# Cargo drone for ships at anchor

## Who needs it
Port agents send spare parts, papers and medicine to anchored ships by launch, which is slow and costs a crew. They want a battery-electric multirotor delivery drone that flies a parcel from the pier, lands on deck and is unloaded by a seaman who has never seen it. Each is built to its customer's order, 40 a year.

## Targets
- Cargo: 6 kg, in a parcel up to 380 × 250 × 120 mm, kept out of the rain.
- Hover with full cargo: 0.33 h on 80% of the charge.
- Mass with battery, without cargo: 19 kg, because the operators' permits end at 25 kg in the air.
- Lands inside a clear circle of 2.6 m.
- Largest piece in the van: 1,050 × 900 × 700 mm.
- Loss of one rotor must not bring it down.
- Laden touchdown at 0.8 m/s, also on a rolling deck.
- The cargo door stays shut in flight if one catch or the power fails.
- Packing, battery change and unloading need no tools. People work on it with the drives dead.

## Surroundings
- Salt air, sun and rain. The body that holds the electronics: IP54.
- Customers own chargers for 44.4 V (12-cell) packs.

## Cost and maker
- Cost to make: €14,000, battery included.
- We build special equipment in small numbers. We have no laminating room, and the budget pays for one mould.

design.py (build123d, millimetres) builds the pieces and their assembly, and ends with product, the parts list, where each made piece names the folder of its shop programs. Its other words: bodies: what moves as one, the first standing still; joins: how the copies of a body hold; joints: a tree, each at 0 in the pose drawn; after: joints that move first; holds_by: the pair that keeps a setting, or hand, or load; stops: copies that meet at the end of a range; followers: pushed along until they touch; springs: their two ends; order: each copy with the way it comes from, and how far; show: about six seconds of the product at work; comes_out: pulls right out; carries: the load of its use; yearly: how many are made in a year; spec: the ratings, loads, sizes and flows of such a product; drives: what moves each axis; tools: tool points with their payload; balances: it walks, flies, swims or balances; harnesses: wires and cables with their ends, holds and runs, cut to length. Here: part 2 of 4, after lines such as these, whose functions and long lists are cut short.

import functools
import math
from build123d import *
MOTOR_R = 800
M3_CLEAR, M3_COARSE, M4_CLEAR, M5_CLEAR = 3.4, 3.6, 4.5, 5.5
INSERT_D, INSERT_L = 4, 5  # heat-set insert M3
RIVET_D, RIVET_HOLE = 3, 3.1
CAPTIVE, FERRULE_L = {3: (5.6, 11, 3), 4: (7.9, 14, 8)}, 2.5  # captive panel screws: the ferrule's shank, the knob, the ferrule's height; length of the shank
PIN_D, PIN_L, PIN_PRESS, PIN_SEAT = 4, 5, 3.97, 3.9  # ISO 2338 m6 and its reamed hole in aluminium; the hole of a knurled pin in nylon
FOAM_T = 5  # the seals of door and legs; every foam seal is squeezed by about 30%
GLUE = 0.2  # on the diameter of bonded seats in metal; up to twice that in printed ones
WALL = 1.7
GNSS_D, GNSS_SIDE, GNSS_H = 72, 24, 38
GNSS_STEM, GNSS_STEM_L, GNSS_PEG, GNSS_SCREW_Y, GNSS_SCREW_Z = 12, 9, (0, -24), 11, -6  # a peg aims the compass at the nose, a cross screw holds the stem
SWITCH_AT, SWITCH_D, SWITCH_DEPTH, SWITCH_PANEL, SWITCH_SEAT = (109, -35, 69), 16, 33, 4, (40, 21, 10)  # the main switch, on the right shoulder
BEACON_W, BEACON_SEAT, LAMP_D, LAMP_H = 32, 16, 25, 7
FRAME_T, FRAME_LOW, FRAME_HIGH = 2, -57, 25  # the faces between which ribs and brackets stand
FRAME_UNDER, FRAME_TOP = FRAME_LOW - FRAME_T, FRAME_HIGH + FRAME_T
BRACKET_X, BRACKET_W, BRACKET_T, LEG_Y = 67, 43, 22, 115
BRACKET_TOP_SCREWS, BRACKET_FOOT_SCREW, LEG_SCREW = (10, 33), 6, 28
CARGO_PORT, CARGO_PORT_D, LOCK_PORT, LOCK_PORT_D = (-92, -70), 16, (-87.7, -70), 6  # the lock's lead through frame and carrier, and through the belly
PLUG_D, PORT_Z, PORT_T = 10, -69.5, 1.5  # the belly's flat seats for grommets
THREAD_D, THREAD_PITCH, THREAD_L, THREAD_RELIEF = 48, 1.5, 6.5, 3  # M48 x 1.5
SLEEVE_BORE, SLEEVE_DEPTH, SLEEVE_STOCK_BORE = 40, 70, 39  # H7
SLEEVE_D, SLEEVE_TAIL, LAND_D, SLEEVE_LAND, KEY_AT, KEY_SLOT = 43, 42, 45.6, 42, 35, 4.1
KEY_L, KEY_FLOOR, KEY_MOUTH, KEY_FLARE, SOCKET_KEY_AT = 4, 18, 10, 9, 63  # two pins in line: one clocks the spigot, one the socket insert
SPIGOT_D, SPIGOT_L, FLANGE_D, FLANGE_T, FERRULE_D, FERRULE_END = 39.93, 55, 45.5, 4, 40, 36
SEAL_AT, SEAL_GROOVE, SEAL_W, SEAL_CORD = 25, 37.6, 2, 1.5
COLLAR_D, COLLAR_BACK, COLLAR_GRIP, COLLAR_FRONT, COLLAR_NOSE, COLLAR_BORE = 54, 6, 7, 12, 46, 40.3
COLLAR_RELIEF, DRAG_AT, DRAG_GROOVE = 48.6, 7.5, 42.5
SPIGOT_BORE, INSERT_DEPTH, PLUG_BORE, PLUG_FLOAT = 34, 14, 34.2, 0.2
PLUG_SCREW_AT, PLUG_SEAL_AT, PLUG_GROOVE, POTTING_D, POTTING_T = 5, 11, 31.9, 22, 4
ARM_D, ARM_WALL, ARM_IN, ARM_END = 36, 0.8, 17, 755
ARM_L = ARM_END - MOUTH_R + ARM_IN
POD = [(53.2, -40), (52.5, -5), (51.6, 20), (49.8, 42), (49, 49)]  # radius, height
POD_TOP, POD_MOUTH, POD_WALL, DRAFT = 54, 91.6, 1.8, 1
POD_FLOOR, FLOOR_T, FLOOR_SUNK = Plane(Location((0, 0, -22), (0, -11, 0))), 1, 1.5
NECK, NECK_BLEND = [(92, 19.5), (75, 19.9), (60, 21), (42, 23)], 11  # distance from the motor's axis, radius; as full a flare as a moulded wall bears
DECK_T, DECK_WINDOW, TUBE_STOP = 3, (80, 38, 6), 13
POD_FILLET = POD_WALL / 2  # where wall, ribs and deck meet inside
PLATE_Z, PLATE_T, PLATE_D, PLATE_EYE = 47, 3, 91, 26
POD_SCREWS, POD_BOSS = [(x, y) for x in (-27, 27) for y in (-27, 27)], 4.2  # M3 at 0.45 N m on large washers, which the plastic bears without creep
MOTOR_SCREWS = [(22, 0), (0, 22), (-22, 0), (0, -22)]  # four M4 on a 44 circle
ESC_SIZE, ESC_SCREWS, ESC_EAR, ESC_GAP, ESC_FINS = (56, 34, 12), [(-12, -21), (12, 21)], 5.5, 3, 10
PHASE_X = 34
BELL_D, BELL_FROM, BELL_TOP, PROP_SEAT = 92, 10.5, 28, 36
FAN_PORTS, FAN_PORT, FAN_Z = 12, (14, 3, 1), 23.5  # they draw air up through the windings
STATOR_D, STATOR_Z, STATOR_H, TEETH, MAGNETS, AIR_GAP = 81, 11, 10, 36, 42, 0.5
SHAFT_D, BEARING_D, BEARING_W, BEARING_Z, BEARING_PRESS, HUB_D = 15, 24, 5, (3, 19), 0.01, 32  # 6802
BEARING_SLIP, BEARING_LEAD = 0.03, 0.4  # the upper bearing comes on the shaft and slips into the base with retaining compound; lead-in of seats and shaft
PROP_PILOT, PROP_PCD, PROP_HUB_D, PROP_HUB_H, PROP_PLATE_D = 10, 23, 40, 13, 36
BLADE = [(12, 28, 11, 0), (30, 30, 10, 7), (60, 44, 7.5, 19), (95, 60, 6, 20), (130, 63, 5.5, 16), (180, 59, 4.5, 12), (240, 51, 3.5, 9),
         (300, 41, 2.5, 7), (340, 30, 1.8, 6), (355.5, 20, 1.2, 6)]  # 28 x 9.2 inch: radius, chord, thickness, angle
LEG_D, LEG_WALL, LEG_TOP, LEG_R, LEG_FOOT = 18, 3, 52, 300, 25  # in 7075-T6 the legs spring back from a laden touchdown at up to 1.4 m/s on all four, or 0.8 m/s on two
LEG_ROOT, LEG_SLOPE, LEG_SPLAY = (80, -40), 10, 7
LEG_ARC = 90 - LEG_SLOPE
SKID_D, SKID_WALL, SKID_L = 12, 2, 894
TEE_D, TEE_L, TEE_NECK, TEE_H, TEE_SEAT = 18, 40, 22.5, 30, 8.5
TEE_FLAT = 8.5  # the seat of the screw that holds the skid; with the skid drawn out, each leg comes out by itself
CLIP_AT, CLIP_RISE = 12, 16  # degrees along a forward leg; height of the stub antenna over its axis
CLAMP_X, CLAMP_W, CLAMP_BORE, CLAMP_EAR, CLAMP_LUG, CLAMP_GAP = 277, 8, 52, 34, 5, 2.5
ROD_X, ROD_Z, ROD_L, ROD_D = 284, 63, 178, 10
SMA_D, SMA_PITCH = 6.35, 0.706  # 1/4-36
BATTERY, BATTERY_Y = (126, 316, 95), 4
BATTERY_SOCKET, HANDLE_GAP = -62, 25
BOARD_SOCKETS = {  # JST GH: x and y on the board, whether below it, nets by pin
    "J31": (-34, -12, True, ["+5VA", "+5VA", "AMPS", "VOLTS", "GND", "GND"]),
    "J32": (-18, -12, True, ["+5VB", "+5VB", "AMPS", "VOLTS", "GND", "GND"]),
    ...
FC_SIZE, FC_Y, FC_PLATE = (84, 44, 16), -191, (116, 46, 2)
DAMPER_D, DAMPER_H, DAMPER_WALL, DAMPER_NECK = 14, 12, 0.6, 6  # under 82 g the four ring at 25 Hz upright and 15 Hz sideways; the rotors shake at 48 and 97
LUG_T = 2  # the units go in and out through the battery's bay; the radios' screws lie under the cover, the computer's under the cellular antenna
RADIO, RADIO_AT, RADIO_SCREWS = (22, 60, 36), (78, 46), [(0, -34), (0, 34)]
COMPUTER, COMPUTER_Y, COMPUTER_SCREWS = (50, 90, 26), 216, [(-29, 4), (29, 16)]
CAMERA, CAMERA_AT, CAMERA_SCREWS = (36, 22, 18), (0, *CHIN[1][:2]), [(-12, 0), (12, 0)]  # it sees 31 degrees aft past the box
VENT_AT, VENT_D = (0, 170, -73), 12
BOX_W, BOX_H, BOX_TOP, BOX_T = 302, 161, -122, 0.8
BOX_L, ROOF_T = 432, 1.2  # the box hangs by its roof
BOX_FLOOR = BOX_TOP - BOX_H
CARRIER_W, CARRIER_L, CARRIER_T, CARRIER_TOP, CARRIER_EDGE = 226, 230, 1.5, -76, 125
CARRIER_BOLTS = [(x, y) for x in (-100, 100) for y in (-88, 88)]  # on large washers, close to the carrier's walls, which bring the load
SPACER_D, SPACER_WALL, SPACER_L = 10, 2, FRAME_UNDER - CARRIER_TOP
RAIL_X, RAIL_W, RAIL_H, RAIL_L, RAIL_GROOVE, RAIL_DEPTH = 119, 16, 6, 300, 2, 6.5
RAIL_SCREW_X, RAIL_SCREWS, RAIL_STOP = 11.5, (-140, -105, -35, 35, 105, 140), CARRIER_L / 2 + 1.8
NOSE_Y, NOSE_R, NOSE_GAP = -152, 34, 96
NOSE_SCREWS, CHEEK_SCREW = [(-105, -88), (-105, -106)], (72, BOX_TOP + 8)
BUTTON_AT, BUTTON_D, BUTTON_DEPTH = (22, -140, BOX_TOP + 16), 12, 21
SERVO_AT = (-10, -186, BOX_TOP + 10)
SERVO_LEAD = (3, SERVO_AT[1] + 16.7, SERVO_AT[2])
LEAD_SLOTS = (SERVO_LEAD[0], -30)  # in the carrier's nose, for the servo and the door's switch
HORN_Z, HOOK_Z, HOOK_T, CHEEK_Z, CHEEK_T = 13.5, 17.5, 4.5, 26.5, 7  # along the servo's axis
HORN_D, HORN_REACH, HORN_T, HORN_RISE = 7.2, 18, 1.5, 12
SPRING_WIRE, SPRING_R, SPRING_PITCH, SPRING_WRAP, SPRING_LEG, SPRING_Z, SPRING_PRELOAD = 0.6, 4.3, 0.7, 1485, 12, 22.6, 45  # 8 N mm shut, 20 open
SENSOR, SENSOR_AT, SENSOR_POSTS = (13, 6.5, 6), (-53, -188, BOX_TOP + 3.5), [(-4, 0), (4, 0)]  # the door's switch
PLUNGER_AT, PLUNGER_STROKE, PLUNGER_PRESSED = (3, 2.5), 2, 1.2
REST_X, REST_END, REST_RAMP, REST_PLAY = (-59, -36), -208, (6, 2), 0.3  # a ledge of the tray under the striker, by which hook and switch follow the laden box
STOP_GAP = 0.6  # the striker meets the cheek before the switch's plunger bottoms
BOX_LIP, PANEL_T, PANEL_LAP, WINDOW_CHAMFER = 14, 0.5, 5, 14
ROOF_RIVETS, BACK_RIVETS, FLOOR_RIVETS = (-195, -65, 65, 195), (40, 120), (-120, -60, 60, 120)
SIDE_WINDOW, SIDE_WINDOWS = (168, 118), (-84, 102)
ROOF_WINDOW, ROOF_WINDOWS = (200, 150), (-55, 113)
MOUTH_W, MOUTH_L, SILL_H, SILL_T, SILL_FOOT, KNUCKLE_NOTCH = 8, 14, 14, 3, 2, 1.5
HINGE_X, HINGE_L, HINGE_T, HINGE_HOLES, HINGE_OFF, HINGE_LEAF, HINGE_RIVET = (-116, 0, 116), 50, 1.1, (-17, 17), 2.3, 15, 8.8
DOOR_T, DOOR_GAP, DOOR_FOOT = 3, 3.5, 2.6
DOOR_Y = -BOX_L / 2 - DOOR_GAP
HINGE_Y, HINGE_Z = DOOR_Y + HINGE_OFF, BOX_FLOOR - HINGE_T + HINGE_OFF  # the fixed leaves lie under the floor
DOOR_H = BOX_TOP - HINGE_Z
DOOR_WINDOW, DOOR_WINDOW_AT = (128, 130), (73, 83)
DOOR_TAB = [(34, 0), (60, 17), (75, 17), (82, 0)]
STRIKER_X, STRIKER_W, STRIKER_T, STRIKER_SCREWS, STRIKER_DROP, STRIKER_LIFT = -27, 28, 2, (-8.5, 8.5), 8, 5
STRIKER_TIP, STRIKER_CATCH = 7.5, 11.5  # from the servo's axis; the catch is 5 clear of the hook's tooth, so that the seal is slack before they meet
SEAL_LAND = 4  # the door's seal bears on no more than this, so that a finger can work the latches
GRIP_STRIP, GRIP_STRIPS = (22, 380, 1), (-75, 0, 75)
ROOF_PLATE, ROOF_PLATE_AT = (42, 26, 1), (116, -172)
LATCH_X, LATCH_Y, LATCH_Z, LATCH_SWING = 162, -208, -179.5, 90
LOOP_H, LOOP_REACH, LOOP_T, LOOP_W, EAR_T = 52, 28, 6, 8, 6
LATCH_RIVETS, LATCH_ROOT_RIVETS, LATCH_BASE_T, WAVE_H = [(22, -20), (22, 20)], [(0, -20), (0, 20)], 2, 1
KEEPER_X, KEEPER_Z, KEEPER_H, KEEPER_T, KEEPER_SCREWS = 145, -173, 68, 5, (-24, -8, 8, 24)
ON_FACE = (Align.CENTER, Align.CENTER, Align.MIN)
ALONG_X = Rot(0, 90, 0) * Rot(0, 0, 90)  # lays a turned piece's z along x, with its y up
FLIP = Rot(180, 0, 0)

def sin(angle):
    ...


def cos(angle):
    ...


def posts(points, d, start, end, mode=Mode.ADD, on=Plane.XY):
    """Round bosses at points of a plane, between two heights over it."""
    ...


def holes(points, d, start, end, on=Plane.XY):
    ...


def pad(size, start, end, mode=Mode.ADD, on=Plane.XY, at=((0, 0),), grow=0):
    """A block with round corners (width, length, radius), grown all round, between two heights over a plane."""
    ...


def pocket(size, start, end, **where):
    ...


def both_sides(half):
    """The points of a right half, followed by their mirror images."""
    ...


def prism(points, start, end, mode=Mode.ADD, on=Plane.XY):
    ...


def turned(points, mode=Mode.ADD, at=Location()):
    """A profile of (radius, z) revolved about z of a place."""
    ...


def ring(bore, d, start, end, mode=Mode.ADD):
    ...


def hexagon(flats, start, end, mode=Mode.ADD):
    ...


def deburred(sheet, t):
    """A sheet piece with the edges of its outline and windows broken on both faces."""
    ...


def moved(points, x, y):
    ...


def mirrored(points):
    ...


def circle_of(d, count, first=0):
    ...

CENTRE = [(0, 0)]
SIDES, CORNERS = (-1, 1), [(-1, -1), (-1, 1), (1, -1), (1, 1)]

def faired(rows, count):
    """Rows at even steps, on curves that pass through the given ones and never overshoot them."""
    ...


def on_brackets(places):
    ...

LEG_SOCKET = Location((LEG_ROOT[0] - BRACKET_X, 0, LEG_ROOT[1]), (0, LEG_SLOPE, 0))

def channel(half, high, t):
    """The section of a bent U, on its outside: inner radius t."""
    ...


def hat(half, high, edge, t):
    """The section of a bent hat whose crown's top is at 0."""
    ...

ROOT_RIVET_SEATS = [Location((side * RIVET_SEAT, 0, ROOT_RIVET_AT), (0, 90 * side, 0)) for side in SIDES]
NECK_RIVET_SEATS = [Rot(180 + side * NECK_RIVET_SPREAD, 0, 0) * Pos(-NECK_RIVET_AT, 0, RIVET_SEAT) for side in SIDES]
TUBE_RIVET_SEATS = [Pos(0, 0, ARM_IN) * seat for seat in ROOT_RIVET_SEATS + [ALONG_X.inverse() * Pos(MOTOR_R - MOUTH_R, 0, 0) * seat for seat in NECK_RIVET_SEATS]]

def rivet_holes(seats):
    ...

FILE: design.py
def make_arm_spigot():
    with BuildPart() as spigot:
        fit, flange, ferrule, seat, bore = SPIGOT_D / 2, FLANGE_D / 2, FERRULE_D / 2, (ARM_D + GLUE) / 2, SPIGOT_BORE / 2
        plug, plug_end = PLUG_BORE / 2, INSERT_DEPTH + 1 - SPIGOT_L
        turned([(plug + 0.3, -SPIGOT_L), (fit - 1, -SPIGOT_L), (fit, 2 - SPIGOT_L), (fit, 0, 0.4), (flange, 0), (flange, FLANGE_T), (ferrule, FLANGE_T, 0.4),
                (ferrule, FERRULE_END - 1.5), (ferrule - 0.6, FERRULE_END), (seat + 0.4, FERRULE_END), (seat, FERRULE_END - 0.4),
                (seat, -ARM_IN, 0.2), (bore, -ARM_IN), (bore, plug_end + 0.5), (plug, plug_end), (plug, 1 - SPIGOT_L)])
        ring(SEAL_GROOVE, FLANGE_D, -SEAL_AT - SEAL_W / 2, -SEAL_AT + SEAL_W / 2, Mode.SUBTRACT)
        with BuildSketch(Plane.ZX.offset(KEY_FLOOR)):  # the keyway has a floor, and a flared mouth that finds the pin from 8 degrees off
            with Locations((-SPIGOT_L, 0)):
                SlotCenterToCenter(2 * (SPIGOT_L - KEY_AT) + 2, KEY_SLOT)
                Polygon((0, -KEY_MOUTH / 2), (KEY_FLARE, -KEY_SLOT / 2), (KEY_FLARE, KEY_SLOT / 2), (0, KEY_MOUTH / 2), align=None)
        extrude(amount=flange, mode=Mode.SUBTRACT)
        holes([(0, PLUG_SCREW_AT - SPIGOT_L)], 3, -flange, flange, on=Plane.YZ)
        rivet_holes(ROOT_RIVET_SEATS)
    return spigot.part


def make_collar():
    with BuildPart() as collar:
        outer, thread, bore = COLLAR_D / 2, THREAD_D / 2, COLLAR_BORE / 2
        turned([(thread, -COLLAR_BACK), (outer - 1, -COLLAR_BACK), (outer, 1 - COLLAR_BACK), (outer, COLLAR_GRIP), (COLLAR_NOSE / 2, COLLAR_FRONT),
                (bore, COLLAR_FRONT), (bore, FLANGE_T + 0.4), (bore + 0.4, FLANGE_T), (thread, FLANGE_T)])
        ring(COLLAR_BORE, COLLAR_RELIEF, FLANGE_T - THREAD_RELIEF, FLANGE_T, Mode.SUBTRACT)
        ring(FERRULE_D, DRAG_GROOVE, DRAG_AT - SEAL_W / 2, DRAG_AT + SEAL_W / 2, Mode.SUBTRACT)  # its O-ring drags on the ferrule
    return collar.part


def make_arm_tube():
    with BuildPart() as tube:
        ring(ARM_D - 2 * ARM_WALL, ARM_D, 0, ARM_L)
        rivet_holes(TUBE_RIVET_SEATS)
    return tube.part


def cup(wall=0, top=POD_TOP):
    """The pod's bell as a solid, reaching below its sloping floor; with a wall, the room inside it up to a height."""
    with BuildPart() as bell:
        with BuildSketch(Plane.XZ):
            with BuildLine():
                side = Spline(*[(r - wall, z) for r, z in POD])
                shoulder = TangentArc(side @ 1, (POD_MOUTH / 2 + 1 - wall, POD_TOP), tangent=side % 1)
                Polyline(shoulder @ 1, (0, POD_TOP), (0, POD[0][1]), side @ 0)
            make_face()
        revolve(axis=Axis.Z)
        if top < POD_TOP:
            split(bisect_by=Plane.XY.offset(top), keep=Keep.BOTTOM)
    return bell.part


def tube_seat(mode=Mode.SUBTRACT):
    """The neck's bore, with half a degree of draft that the adhesive fills."""
    floor, radius, length = MOTOR_R - ARM_END, ARM_D / 2 + 0.05, 50
    turned([(0, floor), (radius, floor), (radius + length * sin(0.55), floor + length), (0, floor + length)], mode, Rot(0, -90, 0))


@functools.cache
def pod_moulding():
    """About the motor's axis; the arm comes from -x. The core leaves downward, the neck's slide along the arm."""
    with BuildPart() as pod:
        add(cup())
        with BuildSketch(Plane.XY):
            with BuildLine():
                flare = Spline(*[(-x, r) for x, r in NECK])
                Polyline(flare @ 1, (-NECK[-1][0], 0), (-NECK[0][0], 0), flare @ 0)
            make_face()
        revolve(axis=Axis.X)
        fillet(pod.edges(Select.NEW), NECK_BLEND)
        split(bisect_by=POD_FLOOR, keep=Keep.TOP)
        deck = PLATE_Z - DECK_T
        with BuildPart(mode=Mode.SUBTRACT):
            add(cup(POD_WALL, deck))
            with BuildSketch(Plane.XY.offset(deck)) as ribs:  # the tube stops on two ribs
                with Locations((-47, -TUBE_STOP), (-47, TUBE_STOP)):
                    Rectangle(12, 2.2)
            extrude(ribs.sketch, amount=-deck - ARM_D / 2, taper=0.55, mode=Mode.SUBTRACT)
            roots = edges(Select.NEW).filter_by_position(Axis.Z, -ARM_D, deck - 1)
            fillet(roots + edges().group_by(Axis.Z)[-1], POD_FILLET)
        with BuildPart(mode=Mode.SUBTRACT):  # the rebate of the floor
            add(cup(POD_WALL / 2))
            split(bisect_by=POD_FLOOR.offset(FLOOR_SUNK), keep=Keep.BOTTOM)
        turned([(0, PLATE_Z), (POD_MOUTH / 2, PLATE_Z), (POD_MOUTH / 2 + (POD_TOP - PLATE_Z) * sin(DRAFT), POD_TOP), (0, POD_TOP)], Mode.SUBTRACT)
        with BuildSketch(Plane.XY.offset(deck)) as window:  # the speed controller hangs through the deck
            for angle in (0, 90):
                RectangleRounded(*DECK_WINDOW, rotation=angle)
            fillet(window.vertices().sort_by_distance((0, 0, 0))[:4], 4)
        extrude(window.sketch, amount=DECK_T, taper=DRAFT, mode=Mode.SUBTRACT)
        for x, y in POD_SCREWS:
            turned([(0, PLATE_Z - POD_BOSS), (4.8, PLATE_Z - POD_BOSS), (5, deck), (0, deck)], at=Pos(x, y))
        holes(POD_SCREWS, M3_CLEAR, PLATE_Z - POD_BOSS, PLATE_Z)
        tube_seat()
    return pod.part


def make_pod():
    with BuildPart() as pod:
        add(pod_moulding())
        rivet_holes(NECK_RIVET_SEATS)
    return pod.part


def make_pod_floor():
    with BuildPart() as floor:
        with BuildSketch():
            with Locations((-0.2, 0)):
                SlotOverall(105, 103.2)
        extrude(amount=FLOOR_T)
        pocket((64, 5, 2.4), 0, FLOOR_T, at=[(0, y) for y in range(-16, 17, 8)])  # cooling air, onto the fins of the controller
        holes([(x / POD_FLOOR.z_dir.Z, y) for x, y in POD_SCREWS], 10, 0, FLOOR_T)  # for the pod's screws
        holes([(-47, 0)], 3, 0, FLOOR_T)  # drain
    return floor.part


def make_motor_plate():
    with BuildPart() as plate:
        posts(CENTRE, PLATE_D, 0, PLATE_T)
        holes(MOTOR_SCREWS, M4_CLEAR, 0, PLATE_T)
        holes(POD_SCREWS, 3, 0, PLATE_T)
        holes(ESC_SCREWS, 2.5, 0, PLATE_T)
        holes(CENTRE, PLATE_EYE, 0, PLATE_T)
        with BuildSketch():  # cooling air, and the phase leads
            with PolarLocations(PHASE_X, 4):
                SlotOverall(26, 9, rotation=90)
        extrude(amount=PLATE_T, mode=Mode.SUBTRACT)
    return plate.part


PROP_SCREWS = circle_of(PROP_PCD, 4, 45)


def make_hub_plate():
    with BuildPart() as plate:
        posts(CENTRE, PROP_PLATE_D, 0, PLATE_T)
        holes(CENTRE, PROP_PILOT, 0, PLATE_T)
        holes(PROP_SCREWS, M3_CLEAR, 0, PLATE_T)
    return plate.part


# ---------------------------------------------------------------- landing gear
def bracket_place(side, end):
    return Location((side * BRACKET_X, end * LEG_Y, 0), (0, 0, 90 - 90 * side))


def leg_place(side, end):
    return bracket_place(side, end) * LEG_SOCKET * Rot(side * end * LEG_SPLAY, 0, 0)


def along_leg(angle):
    """The place on a leg's arc at that angle, x along the tube."""
    return Location((LEG_TOP + LEG_R * sin(angle), 0, LEG_R * (cos(angle) - 1)), (0, angle, 0))


def leg(splay):
    """x along the straight that sits in the bracket; the arc falls toward -z."""
    with BuildPart() as tube:
        with BuildLine(Plane.XZ):
            top = Line((0, 0), (LEG_TOP, 0))
            arc = JernArc(top @ 1, top % 1, LEG_R, -LEG_ARC)
            Line(arc @ 1, arc @ 1 + (arc % 1) * LEG_FOOT)
        with BuildSketch(Plane.YZ):
            Circle(LEG_D / 2)
            Circle(LEG_D / 2 - LEG_WALL, mode=Mode.SUBTRACT)
        sweep()
        holes(CENTRE, M4_CLEAR, 0, 40, on=leg_pin(splay))
    return tube.part


def leg_pin(splay):
    """The upright screw that pins a leg, as the leg sees it."""
    return Plane((LEG_SOCKET * Rot(splay, 0, 0)).inverse() * Pos(LEG_SCREW, 0, FRAME_UNDER))


def make_leg_a():
    return leg(LEG_SPLAY)


def make_leg_b():
    return leg(-LEG_SPLAY)


def tee_place(side, end):
    foot = Plane(leg_place(side, end) * along_leg(LEG_ARC) * Pos(LEG_FOOT + TEE_SEAT, 0, 0))
    return Plane(foot.origin, x_dir=(0, -end, 0), z_dir=(-foot.x_dir.X, 0, -foot.x_dir.Z)).location


SKID_X, TEE_Y, SKID_Z = tee_place(1, 1).position
ARM_Z = TEE_D / 2 - SKID_Z  # the arms' plane over the floor
TEE_LEAN = math.degrees(math.asin(sin(LEG_ARC) * sin(LEG_SPLAY)))


def make_skid_tee():
    """x along the skid."""
    with BuildPart() as tee:
        neck = Rot(0, TEE_LEAN, 0)
        turned([(0, -TEE_L / 2), (TEE_D / 2, -TEE_L / 2, 1.5), (TEE_D / 2, TEE_L / 2, 1.5), (0, TEE_L / 2)], at=ALONG_X)
        turned([(0, -3), (7, -3), (TEE_NECK / 2, 5, 4), (TEE_NECK / 2, TEE_H, 1), (0, TEE_H)], at=neck)
        holes(CENTRE, SKID_D + 2 * GLUE, -TEE_L, TEE_L, on=Plane.YZ)
        holes(CENTRE, M3_CLEAR, -TEE_D, TEE_D, on=Plane.XZ)
        for way in (-1, 1):
            holes(CENTRE, 6.4, way * TEE_FLAT, way * TEE_D, on=Plane.XZ)
        holes(CENTRE, LEG_D + 2 * GLUE, TEE_SEAT - GLUE, TEE_H + 1, on=Plane(neck))
    return tee.part


def make_skid():
    with BuildPart() as tube:
        ring(SKID_D - 2 * SKID_WALL, SKID_D, -SKID_L / 2, SKID_L / 2)
        holes([(0, -TEE_Y), (0, TEE_Y)], 3, -SKID_D, SKID_D, on=Plane.YZ)
    return tube.part


# ---------------------------------------------------------------- antenna mounts
def make_antenna_clamp():
    """A slit ring round a side fairing, x along the arm, with the cranked stalks of two antennas."""
    with BuildPart() as clamp:
        half, out = CLAMP_W / 2, ROD_X - CLAMP_X
        prism([(-half, 20), (half, 20), (half, 30), (out + 2, 38, 4), (out + 6, 52, 3), (out + 6, ROD_Z), (out - 7, ROD_Z), (-half - 2, 46, 4), (-half, 36)], -9, 9, on=Plane.XZ)
        pocket((10, 24, 1), -20, 20, on=Plane.YZ, at=[(0, ROD_Z - 14.5)])
        pocket((4, 9, 1.9), -10, 10, on=Plane.XZ, at=[(2, 38)])
        holes([(out, 0)], SMA_D + 0.35, ROD_Z - 5, ROD_Z)
        mirror(about=Plane.XY)
        posts(CENTRE, CLAMP_BORE + 9, -half, half, on=Plane.YZ)
        pad((CLAMP_W, 11), -CLAMP_LUG, CLAMP_LUG, at=[(0, 1 - CLAMP_EAR)])
        holes(CENTRE, CLAMP_BORE, -20, 20, on=Plane.YZ)
        pocket((CLAMP_W, 20), -CLAMP_GAP / 2, CLAMP_GAP / 2, at=[(0, -CLAMP_EAR)])
        holes([(0, -CLAMP_EAR)], M3_CLEAR, -CLAMP_LUG, CLAMP_LUG)
    return clamp.part


CLIP_SEAT = Location((0, 0, CLIP_RISE), (0, -LEG_SLOPE - CLIP_AT + 4, 0)) * ALONG_X


def make_leg_clip():
    """A saddle on a forward leg, x along the tube, with the eye of a stub antenna."""
    with BuildPart() as clip:
        posts(CENTRE, LEG_D + 6, -8, 8, on=Plane.YZ)
        split(bisect_by=Plane.XY, keep=Keep.TOP)
        posts(CENTRE, 11, -7, 7, on=Plane(CLIP_SEAT))
        pad((10, 6), 8, CLIP_RISE)
        holes(CENTRE, LEG_D + GLUE, -10, 10, on=Plane.YZ)
        holes(CENTRE, 6 + GLUE, -8, 8, on=Plane(CLIP_SEAT))
    return clip.part


# ---------------------------------------------------------------- carrier
def carrier_sheet():
    """The crown's top is at z = 0; the flanges run in the rails of the box."""
    with BuildPart() as carrier:
        high = CARRIER_TOP - BOX_TOP - (RAIL_H - RAIL_GROOVE) / 2 - (RAIL_GROOVE - CARRIER_T)
        prism(hat(CARRIER_W / 2, high, CARRIER_EDGE, CARRIER_T), -CARRIER_L / 2, CARRIER_L / 2, on=Plane.XZ)
        pocket((150, 62, 12), -CARRIER_T, 0, at=[(0, -38), (0, 38)])
        pocket((70, 20, 6), -CARRIER_W, CARRIER_W, on=Plane.YZ, at=mirrored([(42, -high / 2)]))
        holes(CARRIER_BOLTS, M5_CLEAR, -CARRIER_T, 0)
        holes([CARGO_PORT], CARGO_PORT_D, -CARRIER_T, 0)
        holes(on_brackets([LEG_SCREW]), PLUG_D + 6, -CARRIER_T, 0)  # notches under the legs' screws
        holes(moved(NOSE_SCREWS, 0, -CARRIER_TOP), M3_CLEAR, -CARRIER_W / 2, CARRIER_W / 2, on=Plane.YZ)
    return carrier.part


def make_carrier():
    return deburred(carrier_sheet(), CARRIER_T)


def make_carrier_spacer():
    with BuildPart() as spacer:
        ring(SPACER_D - 2 * SPACER_WALL, SPACER_D, 0, SPACER_L)
    return spacer.part


def make_carrier_nose():
    """Two round cheeks that close the carrier's tail end, with the arming button's recess between them."""
    with BuildPart() as nose:
        half, back, gap, low = CARRIER_W / 2, -CARRIER_L / 2 - 0.3, NOSE_GAP / 2, BOX_TOP + 1
        inner, top = half - CARRIER_T, CARRIER_TOP + 2
        prism(both_sides([(gap, BUTTON_AT[1], 3), (gap, NOSE_Y, 8), (half, NOSE_Y, NOSE_R), (half, back), (half - WALL, back),
                          (half - WALL, NOSE_Y + WALL, NOSE_R - WALL), (gap + WALL, NOSE_Y + WALL, 8 - WALL), (gap + WALL, BUTTON_AT[1] + WALL, 3 + WALL)]), low, top)
        pad((7, 27, 1), low + 8, CARRIER_TOP - 5, at=mirrored([(inner - 3.5, back + 3)]))  # tongues inside the carrier
        for side in (-1, 1):
            holes(NOSE_SCREWS, INSERT_D, side * (inner - 7), side * inner, on=Plane.YZ)
        posts(mirrored([CHEEK_SCREW]), 9, -NOSE_Y - 7, -NOSE_Y - 1, on=Plane.XZ)
        holes(mirrored([CHEEK_SCREW]), INSERT_D, -NOSE_Y - 7, -NOSE_Y, on=Plane.XZ)
        pocket((5, 2 * (SERVO_LEAD[2] - low) + 3, 2.4), -BUTTON_AT[1] - WALL, -BUTTON_AT[1], on=Plane.XZ, at=[(x, low) for x in LEAD_SLOTS])
        holes([BUTTON_AT[::2]], BUTTON_D + 0.4, -BUTTON_AT[1] - WALL, -BUTTON_AT[1], on=Plane.XZ)
    return nose.part


SERVO = Plane(SERVO_AT, x_dir=(0, -1, 0), z_dir=(-1, 0, 0))
SERVO_SCREWS = [(-19.2, 0), (8.6, 0)]


def make_lock_tray():
    """A shelf on the carrier's nose that holds the lock over the box's roof: the servo in a fork, the hook's pin in a cheek, and the door's switch."""
    with BuildPart() as tray:
        low, edge, rest, stop = BOX_TOP + 1, -192, BOX_TOP + STRIKER_LIFT - REST_PLAY, STRIKER_TIP - STOP_GAP
        prism([(-84, NOSE_Y), (-84, -166, 4), (-64, -174, 4), (-62, edge, 2), (-10.5, edge), (-10.5, -212, 3), (66, -212, 6), (84, -166, 4), (84, NOSE_Y)], low, low + 2.5)
        prism([(edge, low), (edge, rest), (REST_END + REST_RAMP[0], rest), (REST_END, rest - REST_RAMP[1]), (REST_END, low)], *REST_X, on=Plane.YZ)
        pad((22, 2.5), low, low + 13, at=mirrored([(CHEEK_SCREW[0], NOSE_Y - 1.25)]))
        for x in (-63, 61):  # gussets
            prism([(NOSE_Y, low), (NOSE_Y, low + 13), (-170, low + 2.5), (-170, low)], x, x + 2, on=Plane.YZ)
        pad((38, 17, 1), -6, 0, on=SERVO, at=[(-5.3, 0)])
        pocket((23.4, 20), -7, 1, on=SERVO, at=[(-5.3, 3.6)])
        prism([(stop, -8), (stop, 5.5, 5), (-5.5, 5.5, 5), (-9, -8)], CHEEK_Z, CHEEK_Z + CHEEK_T, on=SERVO)
        holes(CENTRE, PIN_SEAT, CHEEK_Z, CHEEK_Z + CHEEK_T, on=SERVO)
        pad((11, 4), HOOK_Z - 2.3, HOOK_Z - 0.3, on=SERVO, at=[(0, -HORN_D / 2 - 2.3)])  # keeps the hook on its pin
        pad((5, 4), HOOK_Z + 2, CHEEK_Z, on=SERVO, at=[(1.5 - SPRING_LEG, -SPRING_R - SPRING_WIRE / 2 - 2)])  # the spring's seat
        holes(moved(SENSOR_POSTS, *SENSOR_AT[:2]), 2 + 2 * GLUE, low, SENSOR_AT[2])
        holes(SERVO_SCREWS, 1.5, -6, 0, on=SERVO)
        holes(mirrored([CHEEK_SCREW]), M3_CLEAR, -NOSE_Y, -NOSE_Y + 3, on=Plane.XZ)
    return tray.part


def make_lock_hook():
    """A sprung pawl on its own pin; x toward the door, y up. The horn lifts it by a peg, the striker by its bevel, a finger by its nose; a pull on the undercut tooth can't."""
    with BuildPart() as hook:
        hub = CHEEK_Z - HOOK_Z - 0.3
        posts(CENTRE, 11, 0, HOOK_T)
        prism([(0, 5), (13, 10, 4), (32, 4, 1.5), (32, 0.5), (17.5, -6.5, 1), (16, -6.5), (17.5, -2, 1), (8, -2), (2, -4.5)], 0, HOOK_T)
        posts(CENTRE, 7, 0, hub)
        posts([(14, 3.75)], 4, HORN_Z - HOOK_Z - 0.5, 0, on=Plane.XY.rotated((0, 0, HORN_RISE)))
        posts([(SPRING_LEG - 3, -SPRING_R - SPRING_WIRE / 2 - 1.5)], 3, 0, hub, on=Plane.XY.rotated((0, 0, SPRING_WRAP)))  # the spring's peg
        holes(CENTRE, PIN_D + 0.3, 0, hub)
    return hook.part


def make_hook_spring():
    with BuildPart() as spring:
        rise = SPRING_PITCH * SPRING_WRAP / 360
        with BuildSketch(Plane.XZ):
            with Locations((SPRING_R, rise / 2)):
                RectangleRounded(SPRING_WIRE + 0.04, rise + SPRING_WIRE + 0.04, 0.2)
        revolve(axis=Axis.Z)
        posts([(-SPRING_R, 0)], SPRING_WIRE, -SPRING_LEG, 0, on=Plane.YZ)
        posts([(-SPRING_R, rise)], SPRING_WIRE, 0, SPRING_LEG, on=Plane.YZ.rotated((0, 0, SPRING_WRAP)))
    return spring.part


def make_box_rail():
    """x outward from the rail's inner face."""
    with BuildPart() as rail:
        pad((RAIL_W, RAIL_L), 0, RAIL_H, at=[(RAIL_W / 2, 0)])
        pocket((2 * RAIL_DEPTH, RAIL_L), (RAIL_H - RAIL_GROOVE) / 2, (RAIL_H + RAIL_GROOVE) / 2)
        holes([(RAIL_SCREW_X, y) for y in RAIL_SCREWS], 3, 0, RAIL_H)
        holes(mirrored([(RAIL_STOP, RAIL_H / 2)]), 3, 0, RAIL_W, on=Plane.YZ)  # end stop and lock screw
    return rail.part


# ---------------------------------------------------------------- cargo box
def window(size, x, y):
    """A window of the box's frames, with cut corners."""
    w, h, c = size[0] / 2, size[1] / 2, WINDOW_CHAMFER
    return moved(both_sides([(w - c, -h), (w, c - h), (w, h - c), (w - c, h)]), x, y)


INSIDE_X = BOX_W / 2 - BOX_T
SEAM_AT = BOX_LIP / 2 + 1  # a rivet row's distance from the edge
EAVE_RIVETS, SIDE_RIVETS = [(y, BOX_H - SEAM_AT) for y in ROOF_RIVETS], [(BOX_L / 2 - SEAM_AT, z) for z in BACK_RIVETS]
BASE_RIVETS, ROOT_RIVETS = (moved(row, LATCH_Y, LATCH_Z - BOX_FLOOR) for row in (LATCH_RIVETS, LATCH_ROOT_RIVETS))
HINGE_RIVETS = [x + u for x in HINGE_X for u in HINGE_HOLES]
END_RIVETS = [(x, BOX_L / 2 - SEAM_AT) for x in FLOOR_RIVETS]
SILL_RIVETS = [(x, HINGE_Y + HINGE_RIVET) for x in HINGE_RIVETS]
ROOF_SCREWS = mirrored([(RAIL_X + RAIL_SCREW_X, y) for y in RAIL_SCREWS])
SIDE_WINDOW_Z = BOX_H / 2 - 3
BACK_Z = (BOX_T + BOX_H - ROOF_T) / 2  # midway between floor and roof


def tub_sheet():
    with BuildPart() as tub:
        prism(channel(BOX_W / 2, BOX_H, BOX_T), -BOX_L / 2, BOX_L / 2, on=Plane.XZ)
        for y in SIDE_WINDOWS:
            prism(window(SIDE_WINDOW, y, SIDE_WINDOW_Z), -BOX_W, BOX_W, Mode.SUBTRACT, Plane.YZ)
        holes(EAVE_RIVETS + SIDE_RIVETS + BASE_RIVETS + ROOT_RIVETS, RIVET_HOLE, -BOX_W, BOX_W, on=Plane.YZ)
        holes(END_RIVETS + SILL_RIVETS, RIVET_HOLE, 0, BOX_T)
        pocket((HINGE_L + 2, 2 * KNUCKLE_NOTCH), 0, BOX_T, at=[(x, -BOX_L / 2) for x in HINGE_X])
    return tub.part


def make_box_tub():
    return deburred(tub_sheet(), BOX_T)


def make_mouth_frame():
    """Stiffens the open end of the box, ends flush with the sheet's edges and seats the door's seal; its sill keeps the parcel off the door, and rain out."""
    with BuildPart() as frame:
        front, back, step, jamb = BOX_L / 2, BOX_L / 2 - MOUTH_L, BOX_H - BOX_LIP - 0.5, BOX_W / 2 - MOUTH_W
        lip = INSIDE_X - ROOF_T - GLUE
        prism(both_sides([(INSIDE_X, BOX_T, 2), (INSIDE_X, step), (lip, step), (lip, BOX_H - ROOF_T, 2)]), back, front, on=Plane.XZ)
        for floor, start, end in ((SILL_H, back, front), (BOX_T + SILL_FOOT, back, front - KNUCKLE_NOTCH - SILL_T), (-3, front - KNUCKLE_NOTCH, front)):
            prism(both_sides([(jamb, floor, 3), (jamb, BOX_H - MOUTH_W, 3)]), start, end, Mode.SUBTRACT, Plane.XZ)
        land = BOX_W / 2 - SEAL_LAND
        prism(both_sides([(land, 0), (land, BOX_H - SEAL_LAND, 3)]), front - KNUCKLE_NOTCH, front, Mode.SUBTRACT, Plane.XZ)
        holes(ROOT_RIVETS, M3_CLEAR, -BOX_W, BOX_W, on=Plane.YZ)
        holes(SILL_RIVETS, M3_CLEAR, 0, SILL_H)
    return frame.part


def roof_sheet():
    """As it lies on the brake, flanges up."""
    with BuildPart() as roof:
        prism(channel(INSIDE_X, BOX_LIP, ROOF_T), -BOX_L / 2, BOX_L / 2, on=Plane.XZ)
        for y in ROOF_WINDOWS:
            prism(window(ROOF_WINDOW, 0, y), 0, ROOF_T, Mode.SUBTRACT)
        holes([(y, SEAM_AT) for y in ROOF_RIVETS], RIVET_HOLE, -BOX_W, BOX_W, on=Plane.YZ)
        holes(END_RIVETS, RIVET_HOLE, 0, ROOF_T)
        holes(ROOF_SCREWS, M3_CLEAR, 0, ROOF_T)
    return roof.part


def make_box_roof():
    return deburred(roof_sheet(), ROOF_T)


def back_sheet():
    with BuildPart() as back:
        half = BACK_Z - BOX_T
        prism(channel(INSIDE_X, BOX_LIP, BOX_T), BOX_LIP - half, half - BOX_LIP, on=Plane.XZ)
        prism(channel(half, BOX_LIP, BOX_T), 3 - INSIDE_X, INSIDE_X - 3, on=Plane.YZ)
        for side in SIDES:
            prism(window(DOOR_WINDOW, side * DOOR_WINDOW_AT[0], 0), 0, BOX_T, Mode.SUBTRACT)
        holes([(z - BACK_Z, SEAM_AT) for z in BACK_RIVETS], RIVET_HOLE, -BOX_W, BOX_W, on=Plane.YZ)
        holes([(x, SEAM_AT) for x in FLOOR_RIVETS], RIVET_HOLE, -BOX_H, BOX_H, on=Plane.XZ)
    return back.part


def make_box_back():
    return deburred(back_sheet(), BOX_T)

def panel(width, height):
    with BuildPart() as sheet:
        pad((width, height, 10), 0, PANEL_T)
    return sheet.part


def make_side_panel():
    return panel(SIDE_WINDOWS[1] - SIDE_WINDOWS[0] + SIDE_WINDOW[0] + 2 * PANEL_LAP, SIDE_WINDOW[1] + 2 * PANEL_LAP)


def make_roof_panel():
    return panel(ROOF_WINDOW[0] + 2 * PANEL_LAP, ROOF_WINDOWS[1] - ROOF_WINDOWS[0] + ROOF_WINDOW[1] + 2 * PANEL_LAP)


def make_door_panel():
    with BuildPart() as sheet:
        prism(window((DOOR_WINDOW[0] + 8, DOOR_WINDOW[1] + 4), 0, 0), 0, PANEL_T)
    return sheet.part


def make_grip_strip():
    """Keeps the parcel from sliding on the floor."""
    with BuildPart() as strip:
        pad((*GRIP_STRIP[:2], 5), 0, GRIP_STRIP[2])
    return strip.part


def make_roof_doubler():
    with BuildPart() as plate:
        pad((*ROOF_PLATE[:2], 3), 0, ROOF_PLATE[2])
        pocket((26, 8, 3), 0, ROOF_PLATE[2])
    return plate.part


KEEPER_HOLES = mirrored([(KEEPER_X, KEEPER_Z - HINGE_Z + z) for z in KEEPER_SCREWS])
STRIKER_HOLES = [(STRIKER_X + x, DOOR_H - STRIKER_DROP) for x in STRIKER_SCREWS]
DOOR_RIVETS = [(x, HINGE_RIVET) for x in HINGE_RIVETS]


def door_sheet():
    """y up from the hinges' axis, z outward from the inner face."""
    with BuildPart() as door:
        half = BOX_W / 2
        prism([(-half, DOOR_FOOT, 2), (half, DOOR_FOOT, 2), (half, DOOR_H, 2), *((x, DOOR_H + y, 2) for x, y in reversed(DOOR_TAB)), (-half, DOOR_H, 2)], 0, DOOR_T)
        prism([(44, DOOR_H + 1, 1), (65, DOOR_H + 1, 1), (65, DOOR_H + 12, 1), (61, DOOR_H + 12, 1)], 0, DOOR_T, Mode.SUBTRACT)  # the tab's eye, which may take a seal
        for x, y in mirrored([DOOR_WINDOW_AT]):
            prism(window(DOOR_WINDOW, x, y), 0, DOOR_T, Mode.SUBTRACT)
        holes(DOOR_RIVETS, RIVET_HOLE, 0, DOOR_T)
        holes(KEEPER_HOLES + STRIKER_HOLES, 3, 0, DOOR_T)
    return door.part


def make_door_frame():
    return deburred(door_sheet(), DOOR_T)


def make_door_seal():
    """A rain strip over the top and the sides; the box drains at its hinges and at the corners of its back."""
    with BuildPart() as foam:
        half = BOX_W / 2
        prism(both_sides([(half, DOOR_H, 2), (half, DOOR_FOOT, 2), (half - MOUTH_W, DOOR_FOOT), (half - MOUTH_W, DOOR_H - MOUTH_W, 3)]), 0, FOAM_T)
    return foam.part


def make_striker():
    """A bent tongue over the roof; its origin is on the door's outer face, level with the roof."""
    with BuildPart() as striker:
        t, top, axis = STRIKER_T, STRIKER_LIFT + STRIKER_T, SERVO_AT[1] - DOOR_Y + DOOR_T
        end, catch = axis - STRIKER_TIP, axis - STRIKER_CATCH
        prism([(0, -14), (0, top - t, t), (end, top - t), (end, top), (-t, top, 2 * t), (-t, -14)], -STRIKER_W / 2, STRIKER_W / 2, on=Plane.YZ)
        prism([(0, 8), (0, end), (-32, end, 3), (-32, 8, 3)], top - t, top)
        pocket((10, 15, 1), 0, top, at=[(SERVO_AT[0] - HOOK_Z - HOOK_T / 2 - STRIKER_X, catch - 7.5)])
        holes([(x, -STRIKER_DROP) for x in STRIKER_SCREWS], M3_CLEAR, -1, t, on=Plane.XZ)
    return striker.part


# The latch's pieces lie about its upright pin: x outward, the door toward -y.
LATCH_WALL = BOX_W / 2 - LATCH_X
FORK = (LOOP_H + WAVE_H) / 2  # half the room between the ears


def make_latch_base():
    with BuildPart() as base:
        pad((37, 2 * (FORK + EAR_T), 3), LATCH_WALL, LATCH_WALL + LATCH_BASE_T, on=Plane.YZ, at=[(11, 0)])
        for way in (-1, 1):
            prism([(LATCH_WALL + 1, -6), (6, -6, 5), (6, 6, 5), (LATCH_WALL + 1, 14)], way * FORK, way * (FORK + EAR_T))
        prism([(-r * cos(20), way * r * sin(20)) for r, way in ((6.3, 1), (11, 1), (11, -1), (6.3, -1))], -15, 15)  # the stop rib
        holes(CENTRE, PIN_SEAT, -40, 40)
        holes(LATCH_RIVETS + LATCH_ROOT_RIVETS, M3_CLEAR, LATCH_WALL, 0, on=Plane.YZ)
    return base.part


def make_latch_claw():
    with BuildPart() as claw:
        half, face = LOOP_H / 2 - LOOP_T, DOOR_Y - DOOR_T - KEEPER_T - LATCH_Y - 0.1
        posts(CENTRE, 16, -half - 2, half + 2)
        prism([(3, 3), (3, face, 0.8), (-9, face), (-11, face - 0.5), (-11, face - 4.5, 2), (12, face - 4.5, 5), (12, 3, 2)], 1 - half, half - 1)  # its face cams the door onto the seal
        with BuildSketch():  # the notch that swings over the stop rib
            Polygon((0, 0), *[(14 * cos(a), 14 * sin(a)) for a in (160 - LATCH_SWING, 135, 200)], align=None)
            Circle(5.5, mode=Mode.SUBTRACT)
        extrude(amount=LOOP_H, both=True, mode=Mode.SUBTRACT)
        for way in (-1, 1):  # grooves that key the loop
            pocket((30, LOOP_W + GLUE), way * half, way * LOOP_H)
        holes(CENTRE, PIN_D + 0.3, -LOOP_H, LOOP_H)
    return claw.part


def make_latch_loop():
    with BuildPart() as loop:
        half, inner = LOOP_H / 2, LOOP_H / 2 - LOOP_T
        prism([(0, half), (LOOP_REACH, half, 14), (LOOP_REACH, -half, 14), (0, -half), (0, -inner), (LOOP_REACH - LOOP_T, -inner, 14 - LOOP_T),
               (LOOP_REACH - LOOP_T, inner, 14 - LOOP_T), (0, inner)], -LOOP_W / 2, LOOP_W / 2, on=Plane.XZ)
        fillet([e for e in loop.edges() if abs(e.center().Y) > 1 and e.center().X > 1], 2.2)
        for way in (-1, 1):
            posts(CENTRE, LOOP_W - GLUE, way * inner, way * half)
        holes(CENTRE, PIN_D + 0.3, -half, half)
    return loop.part


def make_latch_keeper():
    """On the door's outer face: x outward from the screws, y up."""
    with BuildPart() as keeper:
        pad((17, KEEPER_H, 3), 0, KEEPER_T, at=[(2.5, 0)])
        pad((14, KEEPER_H - 10, 3), 1, KEEPER_T, at=[(LATCH_X + 2 - KEEPER_X - 7, 0)])  # the lip reaches past the latch's dead centre
        holes([(0, y) for y in KEEPER_SCREWS], M3_CLEAR, 0, KEEPER_T)
        holes([(0, y) for y in KEEPER_SCREWS], 6.4, KEEPER_T - 2, KEEPER_T)
    return keeper.part


# ---------------------------------------------------------------- bought units
# Their sockets: the plug, and the mouth's place on the unit with z outward and x along the pins
PLUGS = {"SB50": (35.5, 16, 15), "U.FL": (3, 3, 0.8), **{f"JST GH {n}": (1.25 * n + 1.25, 4.2, 3) for n in range(2, 10)}}
POWER_PINS = {"SB50": (11, -8, 8)}  # diameter, places
BATTERY_PORTS = {"power": ("SB50", Location((0, BATTERY_SOCKET, BATTERY[2] + 16), (90, 0, 0)))}
BATTERY_REMOTE = ("M8 3", Pos(24, BATTERY_SOCKET + 23, BATTERY[2] + 16) * ALONG_X)
FC_PORTS = {ref: (f"JST GH {len(nets)}", Pos(x, -14, FC_SIZE[2])) for ref, (x, _, below, nets) in BOARD_SOCKETS.items() if below}
RADIO_PORTS = {name: (plug, Location((0, y, RADIO[2]), (0, 0, 90))) for name, plug, y in (("data", "JST GH 4", 12), ("stub", "U.FL", 24), ("upper", "U.FL", 0), ("lower", "U.FL", -12))}
COMPUTER_PORTS = {"data": ("JST GH 4", Pos(COMPUTER[0] / 2, -32, 12) * ALONG_X), "camera": ("JST GH 4", Pos(-12, 16, COMPUTER[2])), "cellular": ("U.FL", Location((16, 10, COMPUTER[2]), (0, 0, 90)))}
LAMP_PORTS = {"power": ("JST GH 2", FLIP)}


def sockets(ports):
    for plug, place in ports.values():
        pocket(PLUGS[plug][:2], -PLUGS[plug][2], 0, on=Plane(place), grow=0.15)
        if plug in POWER_PINS:
            d, *row = POWER_PINS[plug]
            posts([(x, 0) for x in row], d, -PLUGS[plug][2], 0, on=Plane(place))


def propeller(spin):
    """Two blades along x; spin 1 lifts when it turns counter-clockwise."""
    with BuildPart() as prop:
        sections = []
        for radius, chord, thick, pitch in faired(BLADE, 24):
            lead, camber = 6 + 0.28 * chord, 0.14 * chord * min(radius / 95, 1) ** 2
            points = []
            for angle in range(15, 360, 30):  # from the trailing edge over the back and round to it again
                back = (1 + cos(angle)) / 2
                u, v = lead - chord * back, thick / 2 * sin(angle) * (1.2 - 0.6 * back) + camber * back * (1 - back)
                points.append(Vector(radius, spin * (u * cos(pitch) - v * sin(pitch)), PROP_HUB_H / 2 + radius / 100 + u * sin(pitch) + v * cos(pitch)))
            sections.append(Wire([Edge.make_spline(points, parameters=list(range(len(points)))), Edge.make_line(points[-1], points[0])]))
        blade = Solid.make_loft(sections)
        posts(CENTRE, PROP_HUB_D, 0, PROP_HUB_H)
        add([blade, blade.rotate(Axis.Z, 180)])
        holes(CENTRE, PROP_PILOT + 0.1, 0, PROP_HUB_H)
        holes(PROP_SCREWS, 3.2, 0, PROP_HUB_H)
    return prop.part


def make_motor_base():
    with BuildPart() as base:
        tight, slip, shoulder, lead = (BEARING_D - BEARING_PRESS) / 2, (BEARING_D + BEARING_SLIP) / 2, BEARING_D / 2 - 1, BEARING_LEAD
        low, high, top = BEARING_Z[0] + BEARING_W, BEARING_Z[1], BEARING_Z[1] + BEARING_W
        turned([(tight + lead, 0), (35.8, 0), (35.8, 3), (28, 7), (HUB_D / 2 + 2, 7), (HUB_D / 2 + 2, STATOR_Z), (HUB_D / 2, STATOR_Z), (HUB_D / 2, top),
                (slip + lead, top), (slip, top - lead), (slip, high), (shoulder, high), (shoulder, low), (tight, low), (tight, lead)])
        holes(MOTOR_SCREWS, 4, 0, 7)
        holes(circle_of(54, 4, 45), 12, 0, 7)
    return base.part


def make_motor_stator():
    with BuildPart() as stator:
        ring(HUB_D, HUB_D + 4, 0, STATOR_H)
        ring(56, 62, 0, STATOR_H)
        with PolarLocations(23, 6):
            Box(12, 3, STATOR_H, align=ON_FACE)
        with PolarLocations(STATOR_D / 2 - 5.1, TEETH):
            Box(10, 2.6, STATOR_H, align=ON_FACE)
        with Locations((0, 0, -2)):
            with PolarLocations(STATOR_D / 2 - 5.3, TEETH):  # the coils
                Box(7, 5, STATOR_H + 4, align=ON_FACE)
    return stator.part


def make_motor_bell():
    with BuildPart() as bell:
        outer, yoke, shaft, top = BELL_D / 2, BELL_D / 2 - 2.5, (SHAFT_D + BEARING_PRESS) / 2, BEARING_Z[1] + BEARING_W
        turned([(4, 0.5), (shaft - BEARING_LEAD, 0.5), (shaft, 0.5 + BEARING_LEAD), (shaft, top), (shaft + 1.2, top), (shaft + 1.2, top + 1.5), (yoke, top + 1.5),
                (yoke, BELL_FROM), (outer, BELL_FROM), (outer, BELL_TOP - 1.5), (outer - 1.5, BELL_TOP), (18, BELL_TOP, 2), (17, PROP_SEAT), (PROP_PILOT / 2, PROP_SEAT),
                (PROP_PILOT / 2, PROP_SEAT + 4.5), (PROP_PILOT / 2 - 0.5, PROP_SEAT + 5), (0, PROP_SEAT + 5), (0, top), (4, top)])
        with Locations((0, 0, STATOR_Z - 0.5)):
            with PolarLocations(STATOR_D / 2 + AIR_GAP + 1.5, MAGNETS):
                Box(3, 5, STATOR_H + 1, align=ON_FACE)
        for k in range(FAN_PORTS):
            pocket(FAN_PORT, yoke - 2, outer + 1, on=Plane.YZ.rotated((0, 0, 360 * (k + 0.5) / FAN_PORTS)), at=[(0, FAN_Z)])
        ring(SHAFT_D - 0.7, SHAFT_D + 1, BEARING_Z[0] - 1, BEARING_Z[0], Mode.SUBTRACT)
        holes(PROP_SCREWS, 3, PROP_SEAT - 10, PROP_SEAT)
    return bell.part


def washer(bore, d, thick):
    with BuildPart() as piece:
        ring(bore, d, 0, thick)
    return piece.part


def o_ring(bore, cord=SEAL_CORD):
    with BuildPart() as piece:
        Torus((bore + cord) / 2, cord / 2)
    return piece.part


def make_speed_controller():
    """Hangs by its ears from z = 0, the underside of the motor plate, with air all round; its leads leave between two banks of fins."""
    with BuildPart() as esc:
        under = -ESC_GAP - ESC_SIZE[2]
        pad((*ESC_SIZE[:2], 3), under, -ESC_GAP)
        pad((ESC_SIZE[0] - 6, 1), under - ESC_FINS, under, at=[(0, side * y) for side in SIDES for y in (9, 12.5, 16)])
        posts(ESC_SCREWS, 9, -ESC_EAR, 0)
        holes(ESC_SCREWS, 2.9, -ESC_EAR, 0)
    return esc.part


CONTACTS = [((-6, -3), 5), ((6, -3), 5), ((-3, 7), 2), ((3, 7), 2)]  # two for power, two for the throttle


def make_socket_insert():
    """Ends at the floor of the sleeve's bore, z = 0; its groove passes the first key pin and stays on the second."""
    with BuildPart() as insert:
        radius = (SLEEVE_BORE - GLUE / 2) / 2
        turned([(0, 0), (radius - 0.4, 0), (radius, 0.4), (radius, INSERT_DEPTH), (0, INSERT_DEPTH)])
        pocket((KEY_SLOT, 6), 0, INSERT_DEPTH, at=[(0, KEY_FLOOR + 3)])
        for at, d in CONTACTS:
            r = d / 2 + 0.05
            turned([(0, 4), (r, 4), (r, INSERT_DEPTH - 1.2), (r + 0.7, INSERT_DEPTH), (0, INSERT_DEPTH)], Mode.SUBTRACT, Pos(*at))
    return insert.part


def make_plug_insert():
    """Flush with the spigot's nose, z = 0. It floats on its O-ring, and on two set screws that stand in wider holes; its solder cups lie in a well."""
    with BuildPart() as insert:
        posts(CENTRE, PLUG_BORE - 2 * PLUG_FLOAT, 0, INSERT_DEPTH)
        ring(PLUG_GROOVE, PLUG_BORE, PLUG_SEAL_AT - SEAL_W / 2, PLUG_SEAL_AT + SEAL_W / 2, Mode.SUBTRACT)
        holes(CENTRE, POTTING_D, INSERT_DEPTH - POTTING_T, INSERT_DEPTH)
        for side in SIDES:
            holes([(0, PLUG_SCREW_AT)], 3 + 2 * PLUG_FLOAT, side * 14.4, side * PLUG_BORE, on=Plane.YZ)
        for at, d in CONTACTS:
            turned([(0, -9), (d / 2, -9, 0.4 * d), (d / 2, INSERT_DEPTH), (0, INSERT_DEPTH)], at=Pos(*at))
    return insert.part


def make_plug_potting():
    with BuildPart() as resin:
        posts(CENTRE, POTTING_D, -POTTING_T, 0)
        for at, d in CONTACTS:
            holes([at], d, -POTTING_T, 0)
    return resin.part


def make_battery():
    with BuildPart() as pack:
        pad((*BATTERY[:2], 8), 0, BATTERY[2])
        fillet(pack.edges().group_by(Axis.Z)[-1], 3)
        pad((42, 32, 2), BATTERY[2], BATTERY[2] + 27, at=[(0, BATTERY_SOCKET + 16)])
        sockets(BATTERY_PORTS)
        posts(CENTRE, 10, -4, 0, on=Plane(BATTERY_REMOTE[1]))
        prism(both_sides([(50, HANDLE_GAP + 5, 8), (50, -1), (45, -1), (45, HANDLE_GAP, 5)]), -8, 8, on=Plane.XZ.shift_origin((0, 0, BATTERY[2])))  # the handle
    return pack.part


def case(size, screws=(), ports=None):
    """An avionics unit that stands on z = 0, with a lug for each screw."""
    with BuildPart() as unit:
        pad((*size[:2], 3), 0, size[2])
        chamfer(unit.edges().group_by(Axis.Z)[-1], 1)
        if screws:
            pad((9, 9, 1), 0, LUG_T, at=screws)
            holes(screws, M3_CLEAR, 0, LUG_T)
        sockets(ports or {})
    return unit.part


def make_computer():
    with BuildPart() as unit:
        add(case(COMPUTER, COMPUTER_SCREWS, COMPUTER_PORTS))
        pocket((COMPUTER[0], 3), COMPUTER[2] - 6, COMPUTER[2], at=[(0, y) for y in range(-38, 0, 6)])  # cooling fins
    return unit.part


def bolted_case(size, screws):
    """A sealed unit that stands on z = 0, with sunk screw seats."""
    with BuildPart() as unit:
        add(case(size))
        holes(screws, M3_CLEAR, 0, 3)
        holes(screws, 6.2, 3, size[2])
    return unit.part


def make_camera():
    with BuildPart() as unit:
        add(bolted_case(CAMERA, CAMERA_SCREWS))
        posts(CENTRE, 14, CAMERA[2], CAMERA[2] + 4)
    return unit.part


def make_gnss_antenna():
    with BuildPart() as puck:
        radius = GNSS_D / 2
        turned([(2.5, -GNSS_STEM_L), (GNSS_STEM / 2, -GNSS_STEM_L, 0.6), (GNSS_STEM / 2, 0), (radius - 1, 0), (radius, GNSS_SIDE - 2), (radius, GNSS_SIDE), (radius - 2.5, GNSS_SIDE + 1),
                (12, GNSS_H, 30), (0, GNSS_H), (0, 0), (2.5, 0)])
        posts([GNSS_PEG], PIN_D, -3, 0)
        holes([(0, GNSS_SCREW_Z)], 3, -GNSS_STEM, 0, on=Plane.XZ)
    return puck.part


def make_rod_antenna():
    with BuildPart() as rod:
        radius = ROD_D / 2
        turned([(SMA_D / 2, 0), (radius, 0), (radius, 20), (radius - 1, 21), (radius - 1, 25), (radius, 26), (radius, 112), (2.8, 130),
                (2.3, ROD_L, 2), (0, ROD_L), (0, 7), (SMA_D / 2, 7)])
    return rod.part


def make_sma_jack():
    """Its flange bears up against z = 0."""
    with BuildPart() as jack:
        hexagon(8, -2, 0)
        posts(CENTRE, SMA_D, 0, 10)
        posts(CENTRE, 3, -5, -2)
    return jack.part


def nut(d, flats, high):
    with BuildPart() as piece:
        hexagon(flats, 0, high)
        holes(CENTRE, d, 0, high)
    return piece.part


def make_stub_antenna():
    with BuildPart() as stub:
        turned([(0, -7), (3, -7), (3, 7), (4, 7), (4, 20), (2.5, 24), (2.5, 42), (0, 42)])
        with Locations((0, 0, 44)):
            Sphere(6)
    return stub.part


def make_lamp():
    with BuildPart() as lamp:
        turned([(0, 0), (LAMP_D / 2, 0), (LAMP_D / 2, LAMP_H, 1.8), (0, LAMP_H)])
        sockets(LAMP_PORTS)
    return lamp.part


def make_vent():
    with BuildPart() as vent:
        hexagon(16, -5, 0)
        ring(6, VENT_D, 0, 7)
    return vent.part


def make_arming_button():
    with BuildPart() as button:
        turned([(0, -BUTTON_DEPTH), (5.5, -BUTTON_DEPTH), (5.5, -12), (BUTTON_D / 2, -12), (BUTTON_D / 2, 0), (7, 0), (6, 1.5), (4.7, 1.5), (4.7, 1), (4.5, 1), (4.5, 1.8), (0, 1.8)])
    return button.part


def make_main_switch():
    with BuildPart() as switch:
        turned([(0, -26), (7.5, -26), (7.5, -15), (SWITCH_D / 2, -15), (SWITCH_D / 2, 0), (9, 0), (8, 2), (6.2, 2), (6.2, 1), (6, 1), (6, 2.3), (0, 2.3)])
        pad((2.8, 0.5), -SWITCH_DEPTH, -26, at=[(0, y) for y in (-4, 0, 4)])
    return switch.part


def make_door_switch():
    with BuildPart() as switch:
        pad((*SENSOR[:2], 1), 0, SENSOR[2])
        posts(SENSOR_POSTS, 2, -2.5, 0)
        holes([PLUNGER_AT], 2.1, -1, SENSOR[1], on=Plane.XZ)
    return switch.part


def make_switch_plunger():
    """As the striker's tip holds it in."""
    with BuildPart() as plunger:
        posts([PLUNGER_AT], 2, 0, SENSOR_AT[1] - SERVO_AT[1] + STRIKER_TIP, on=Plane.XZ)
    return plunger.part


def make_servo_case():
    with BuildPart() as servo:
        pad((22.8, 12.2, 1), -15.9, 6.8, at=[(-5.3, 0)])
        pad((32.3, 12.2, 1), 0, 2.5, at=[(-5.3, 0)])
        posts(CENTRE, 11.6, 6.8, 10.8)
        posts([(-6.6, 0)], 5.6, 6.8, 10.8)
        holes(CENTRE, 5, 8.8, 10.8)
        holes(SERVO_SCREWS, 2, 0, 2.5)
    return servo.part


def make_servo_output():
    with BuildPart() as output:
        posts(CENTRE, 4.8, 8.8, 13.8)
        holes(CENTRE, 2, 9.5, 13.8)
    return output.part


def make_servo_horn():
    with BuildPart() as horn:
        posts(CENTRE, HORN_D, 11.3, HORN_Z + HORN_T)
        prism(both_sides([(2.6, 0), (1.5, HORN_REACH, 1.4)]), HORN_Z, HORN_Z + HORN_T, on=Plane.XY.rotated((0, 0, HORN_RISE - 90)))
        holes(CENTRE, 4.7, 11.3, 13.8)
        holes(CENTRE, 2.2, HORN_Z, HORN_Z + HORN_T)
    return horn.part


def hinge_leaf(knuckles, pinned):
    """A leaf along +y under its axis, x; knuckles are fifths of its length."""
    with BuildPart() as leaf:
        step = HINGE_L / 5
        pad((HINGE_L, HINGE_LEAF - 2.5), -HINGE_OFF, HINGE_T - HINGE_OFF, at=[(0, HINGE_LEAF / 2 + 1.25)])
        for k in knuckles:
            posts(CENTRE, 2 * HINGE_OFF - 0.1, (k - 0.5) * step + 0.1, (k + 0.5) * step - 0.1, on=Plane.YZ)
            pad((step - 0.2, 3), -HINGE_OFF, HINGE_T - HINGE_OFF, at=[(k * step, 1.5)])
        if pinned:
            posts(CENTRE, 2.4, 1 - HINGE_L / 2, HINGE_L / 2 - 1, on=Plane.YZ)
        else:
            holes(CENTRE, 2.5, -HINGE_L, HINGE_L, on=Plane.YZ)
        holes([(x, HINGE_RIVET) for x in HINGE_HOLES], 3.3, -HINGE_OFF, 0)
    return leaf.part


def make_damper():
    """A hollow ball, with a neck at each end that buttons into a plate."""
    with BuildPart() as damper:
        neck, belly, waist = DAMPER_NECK / 2, DAMPER_D / 2, DAMPER_H / 2
        turned([(2, 1.5), (4, 1.5), (4, 0), (neck, 0), (neck, -FRAME_T), (neck + 0.8, -FRAME_T), (neck, -FRAME_T - 1.2), (2, -FRAME_T - 1.2)])
        mirror(about=Plane.XY.offset(waist))
        with BuildSketch(Plane.XZ):
            with BuildLine():
                outer = ThreePointArc((4, 1.5), (belly, waist), (4, DAMPER_H - 1.5))
                inner = ThreePointArc((2.8, 1.5), (belly - DAMPER_WALL, waist), (2.8, DAMPER_H - 1.5))
                Line(outer @ 0, inner @ 0)
                Line(outer @ 1, inner @ 1)
            make_face()
        revolve(axis=Axis.Z)
    return damper.part


def captive_ferrule(d):
    """On the panel's face, z = 0; its lip keeps the screw, whose spring isn't drawn."""
    with BuildPart() as ferrule:
        shank, knob, high = CAPTIVE[d]
        ring(d + 0.4, shank, -FERRULE_L, 0)
        ring(d + 0.4, knob - 3, 0, high)
        ring(0.85 * d, knob - 3, high - 1, high)
    return ferrule.part
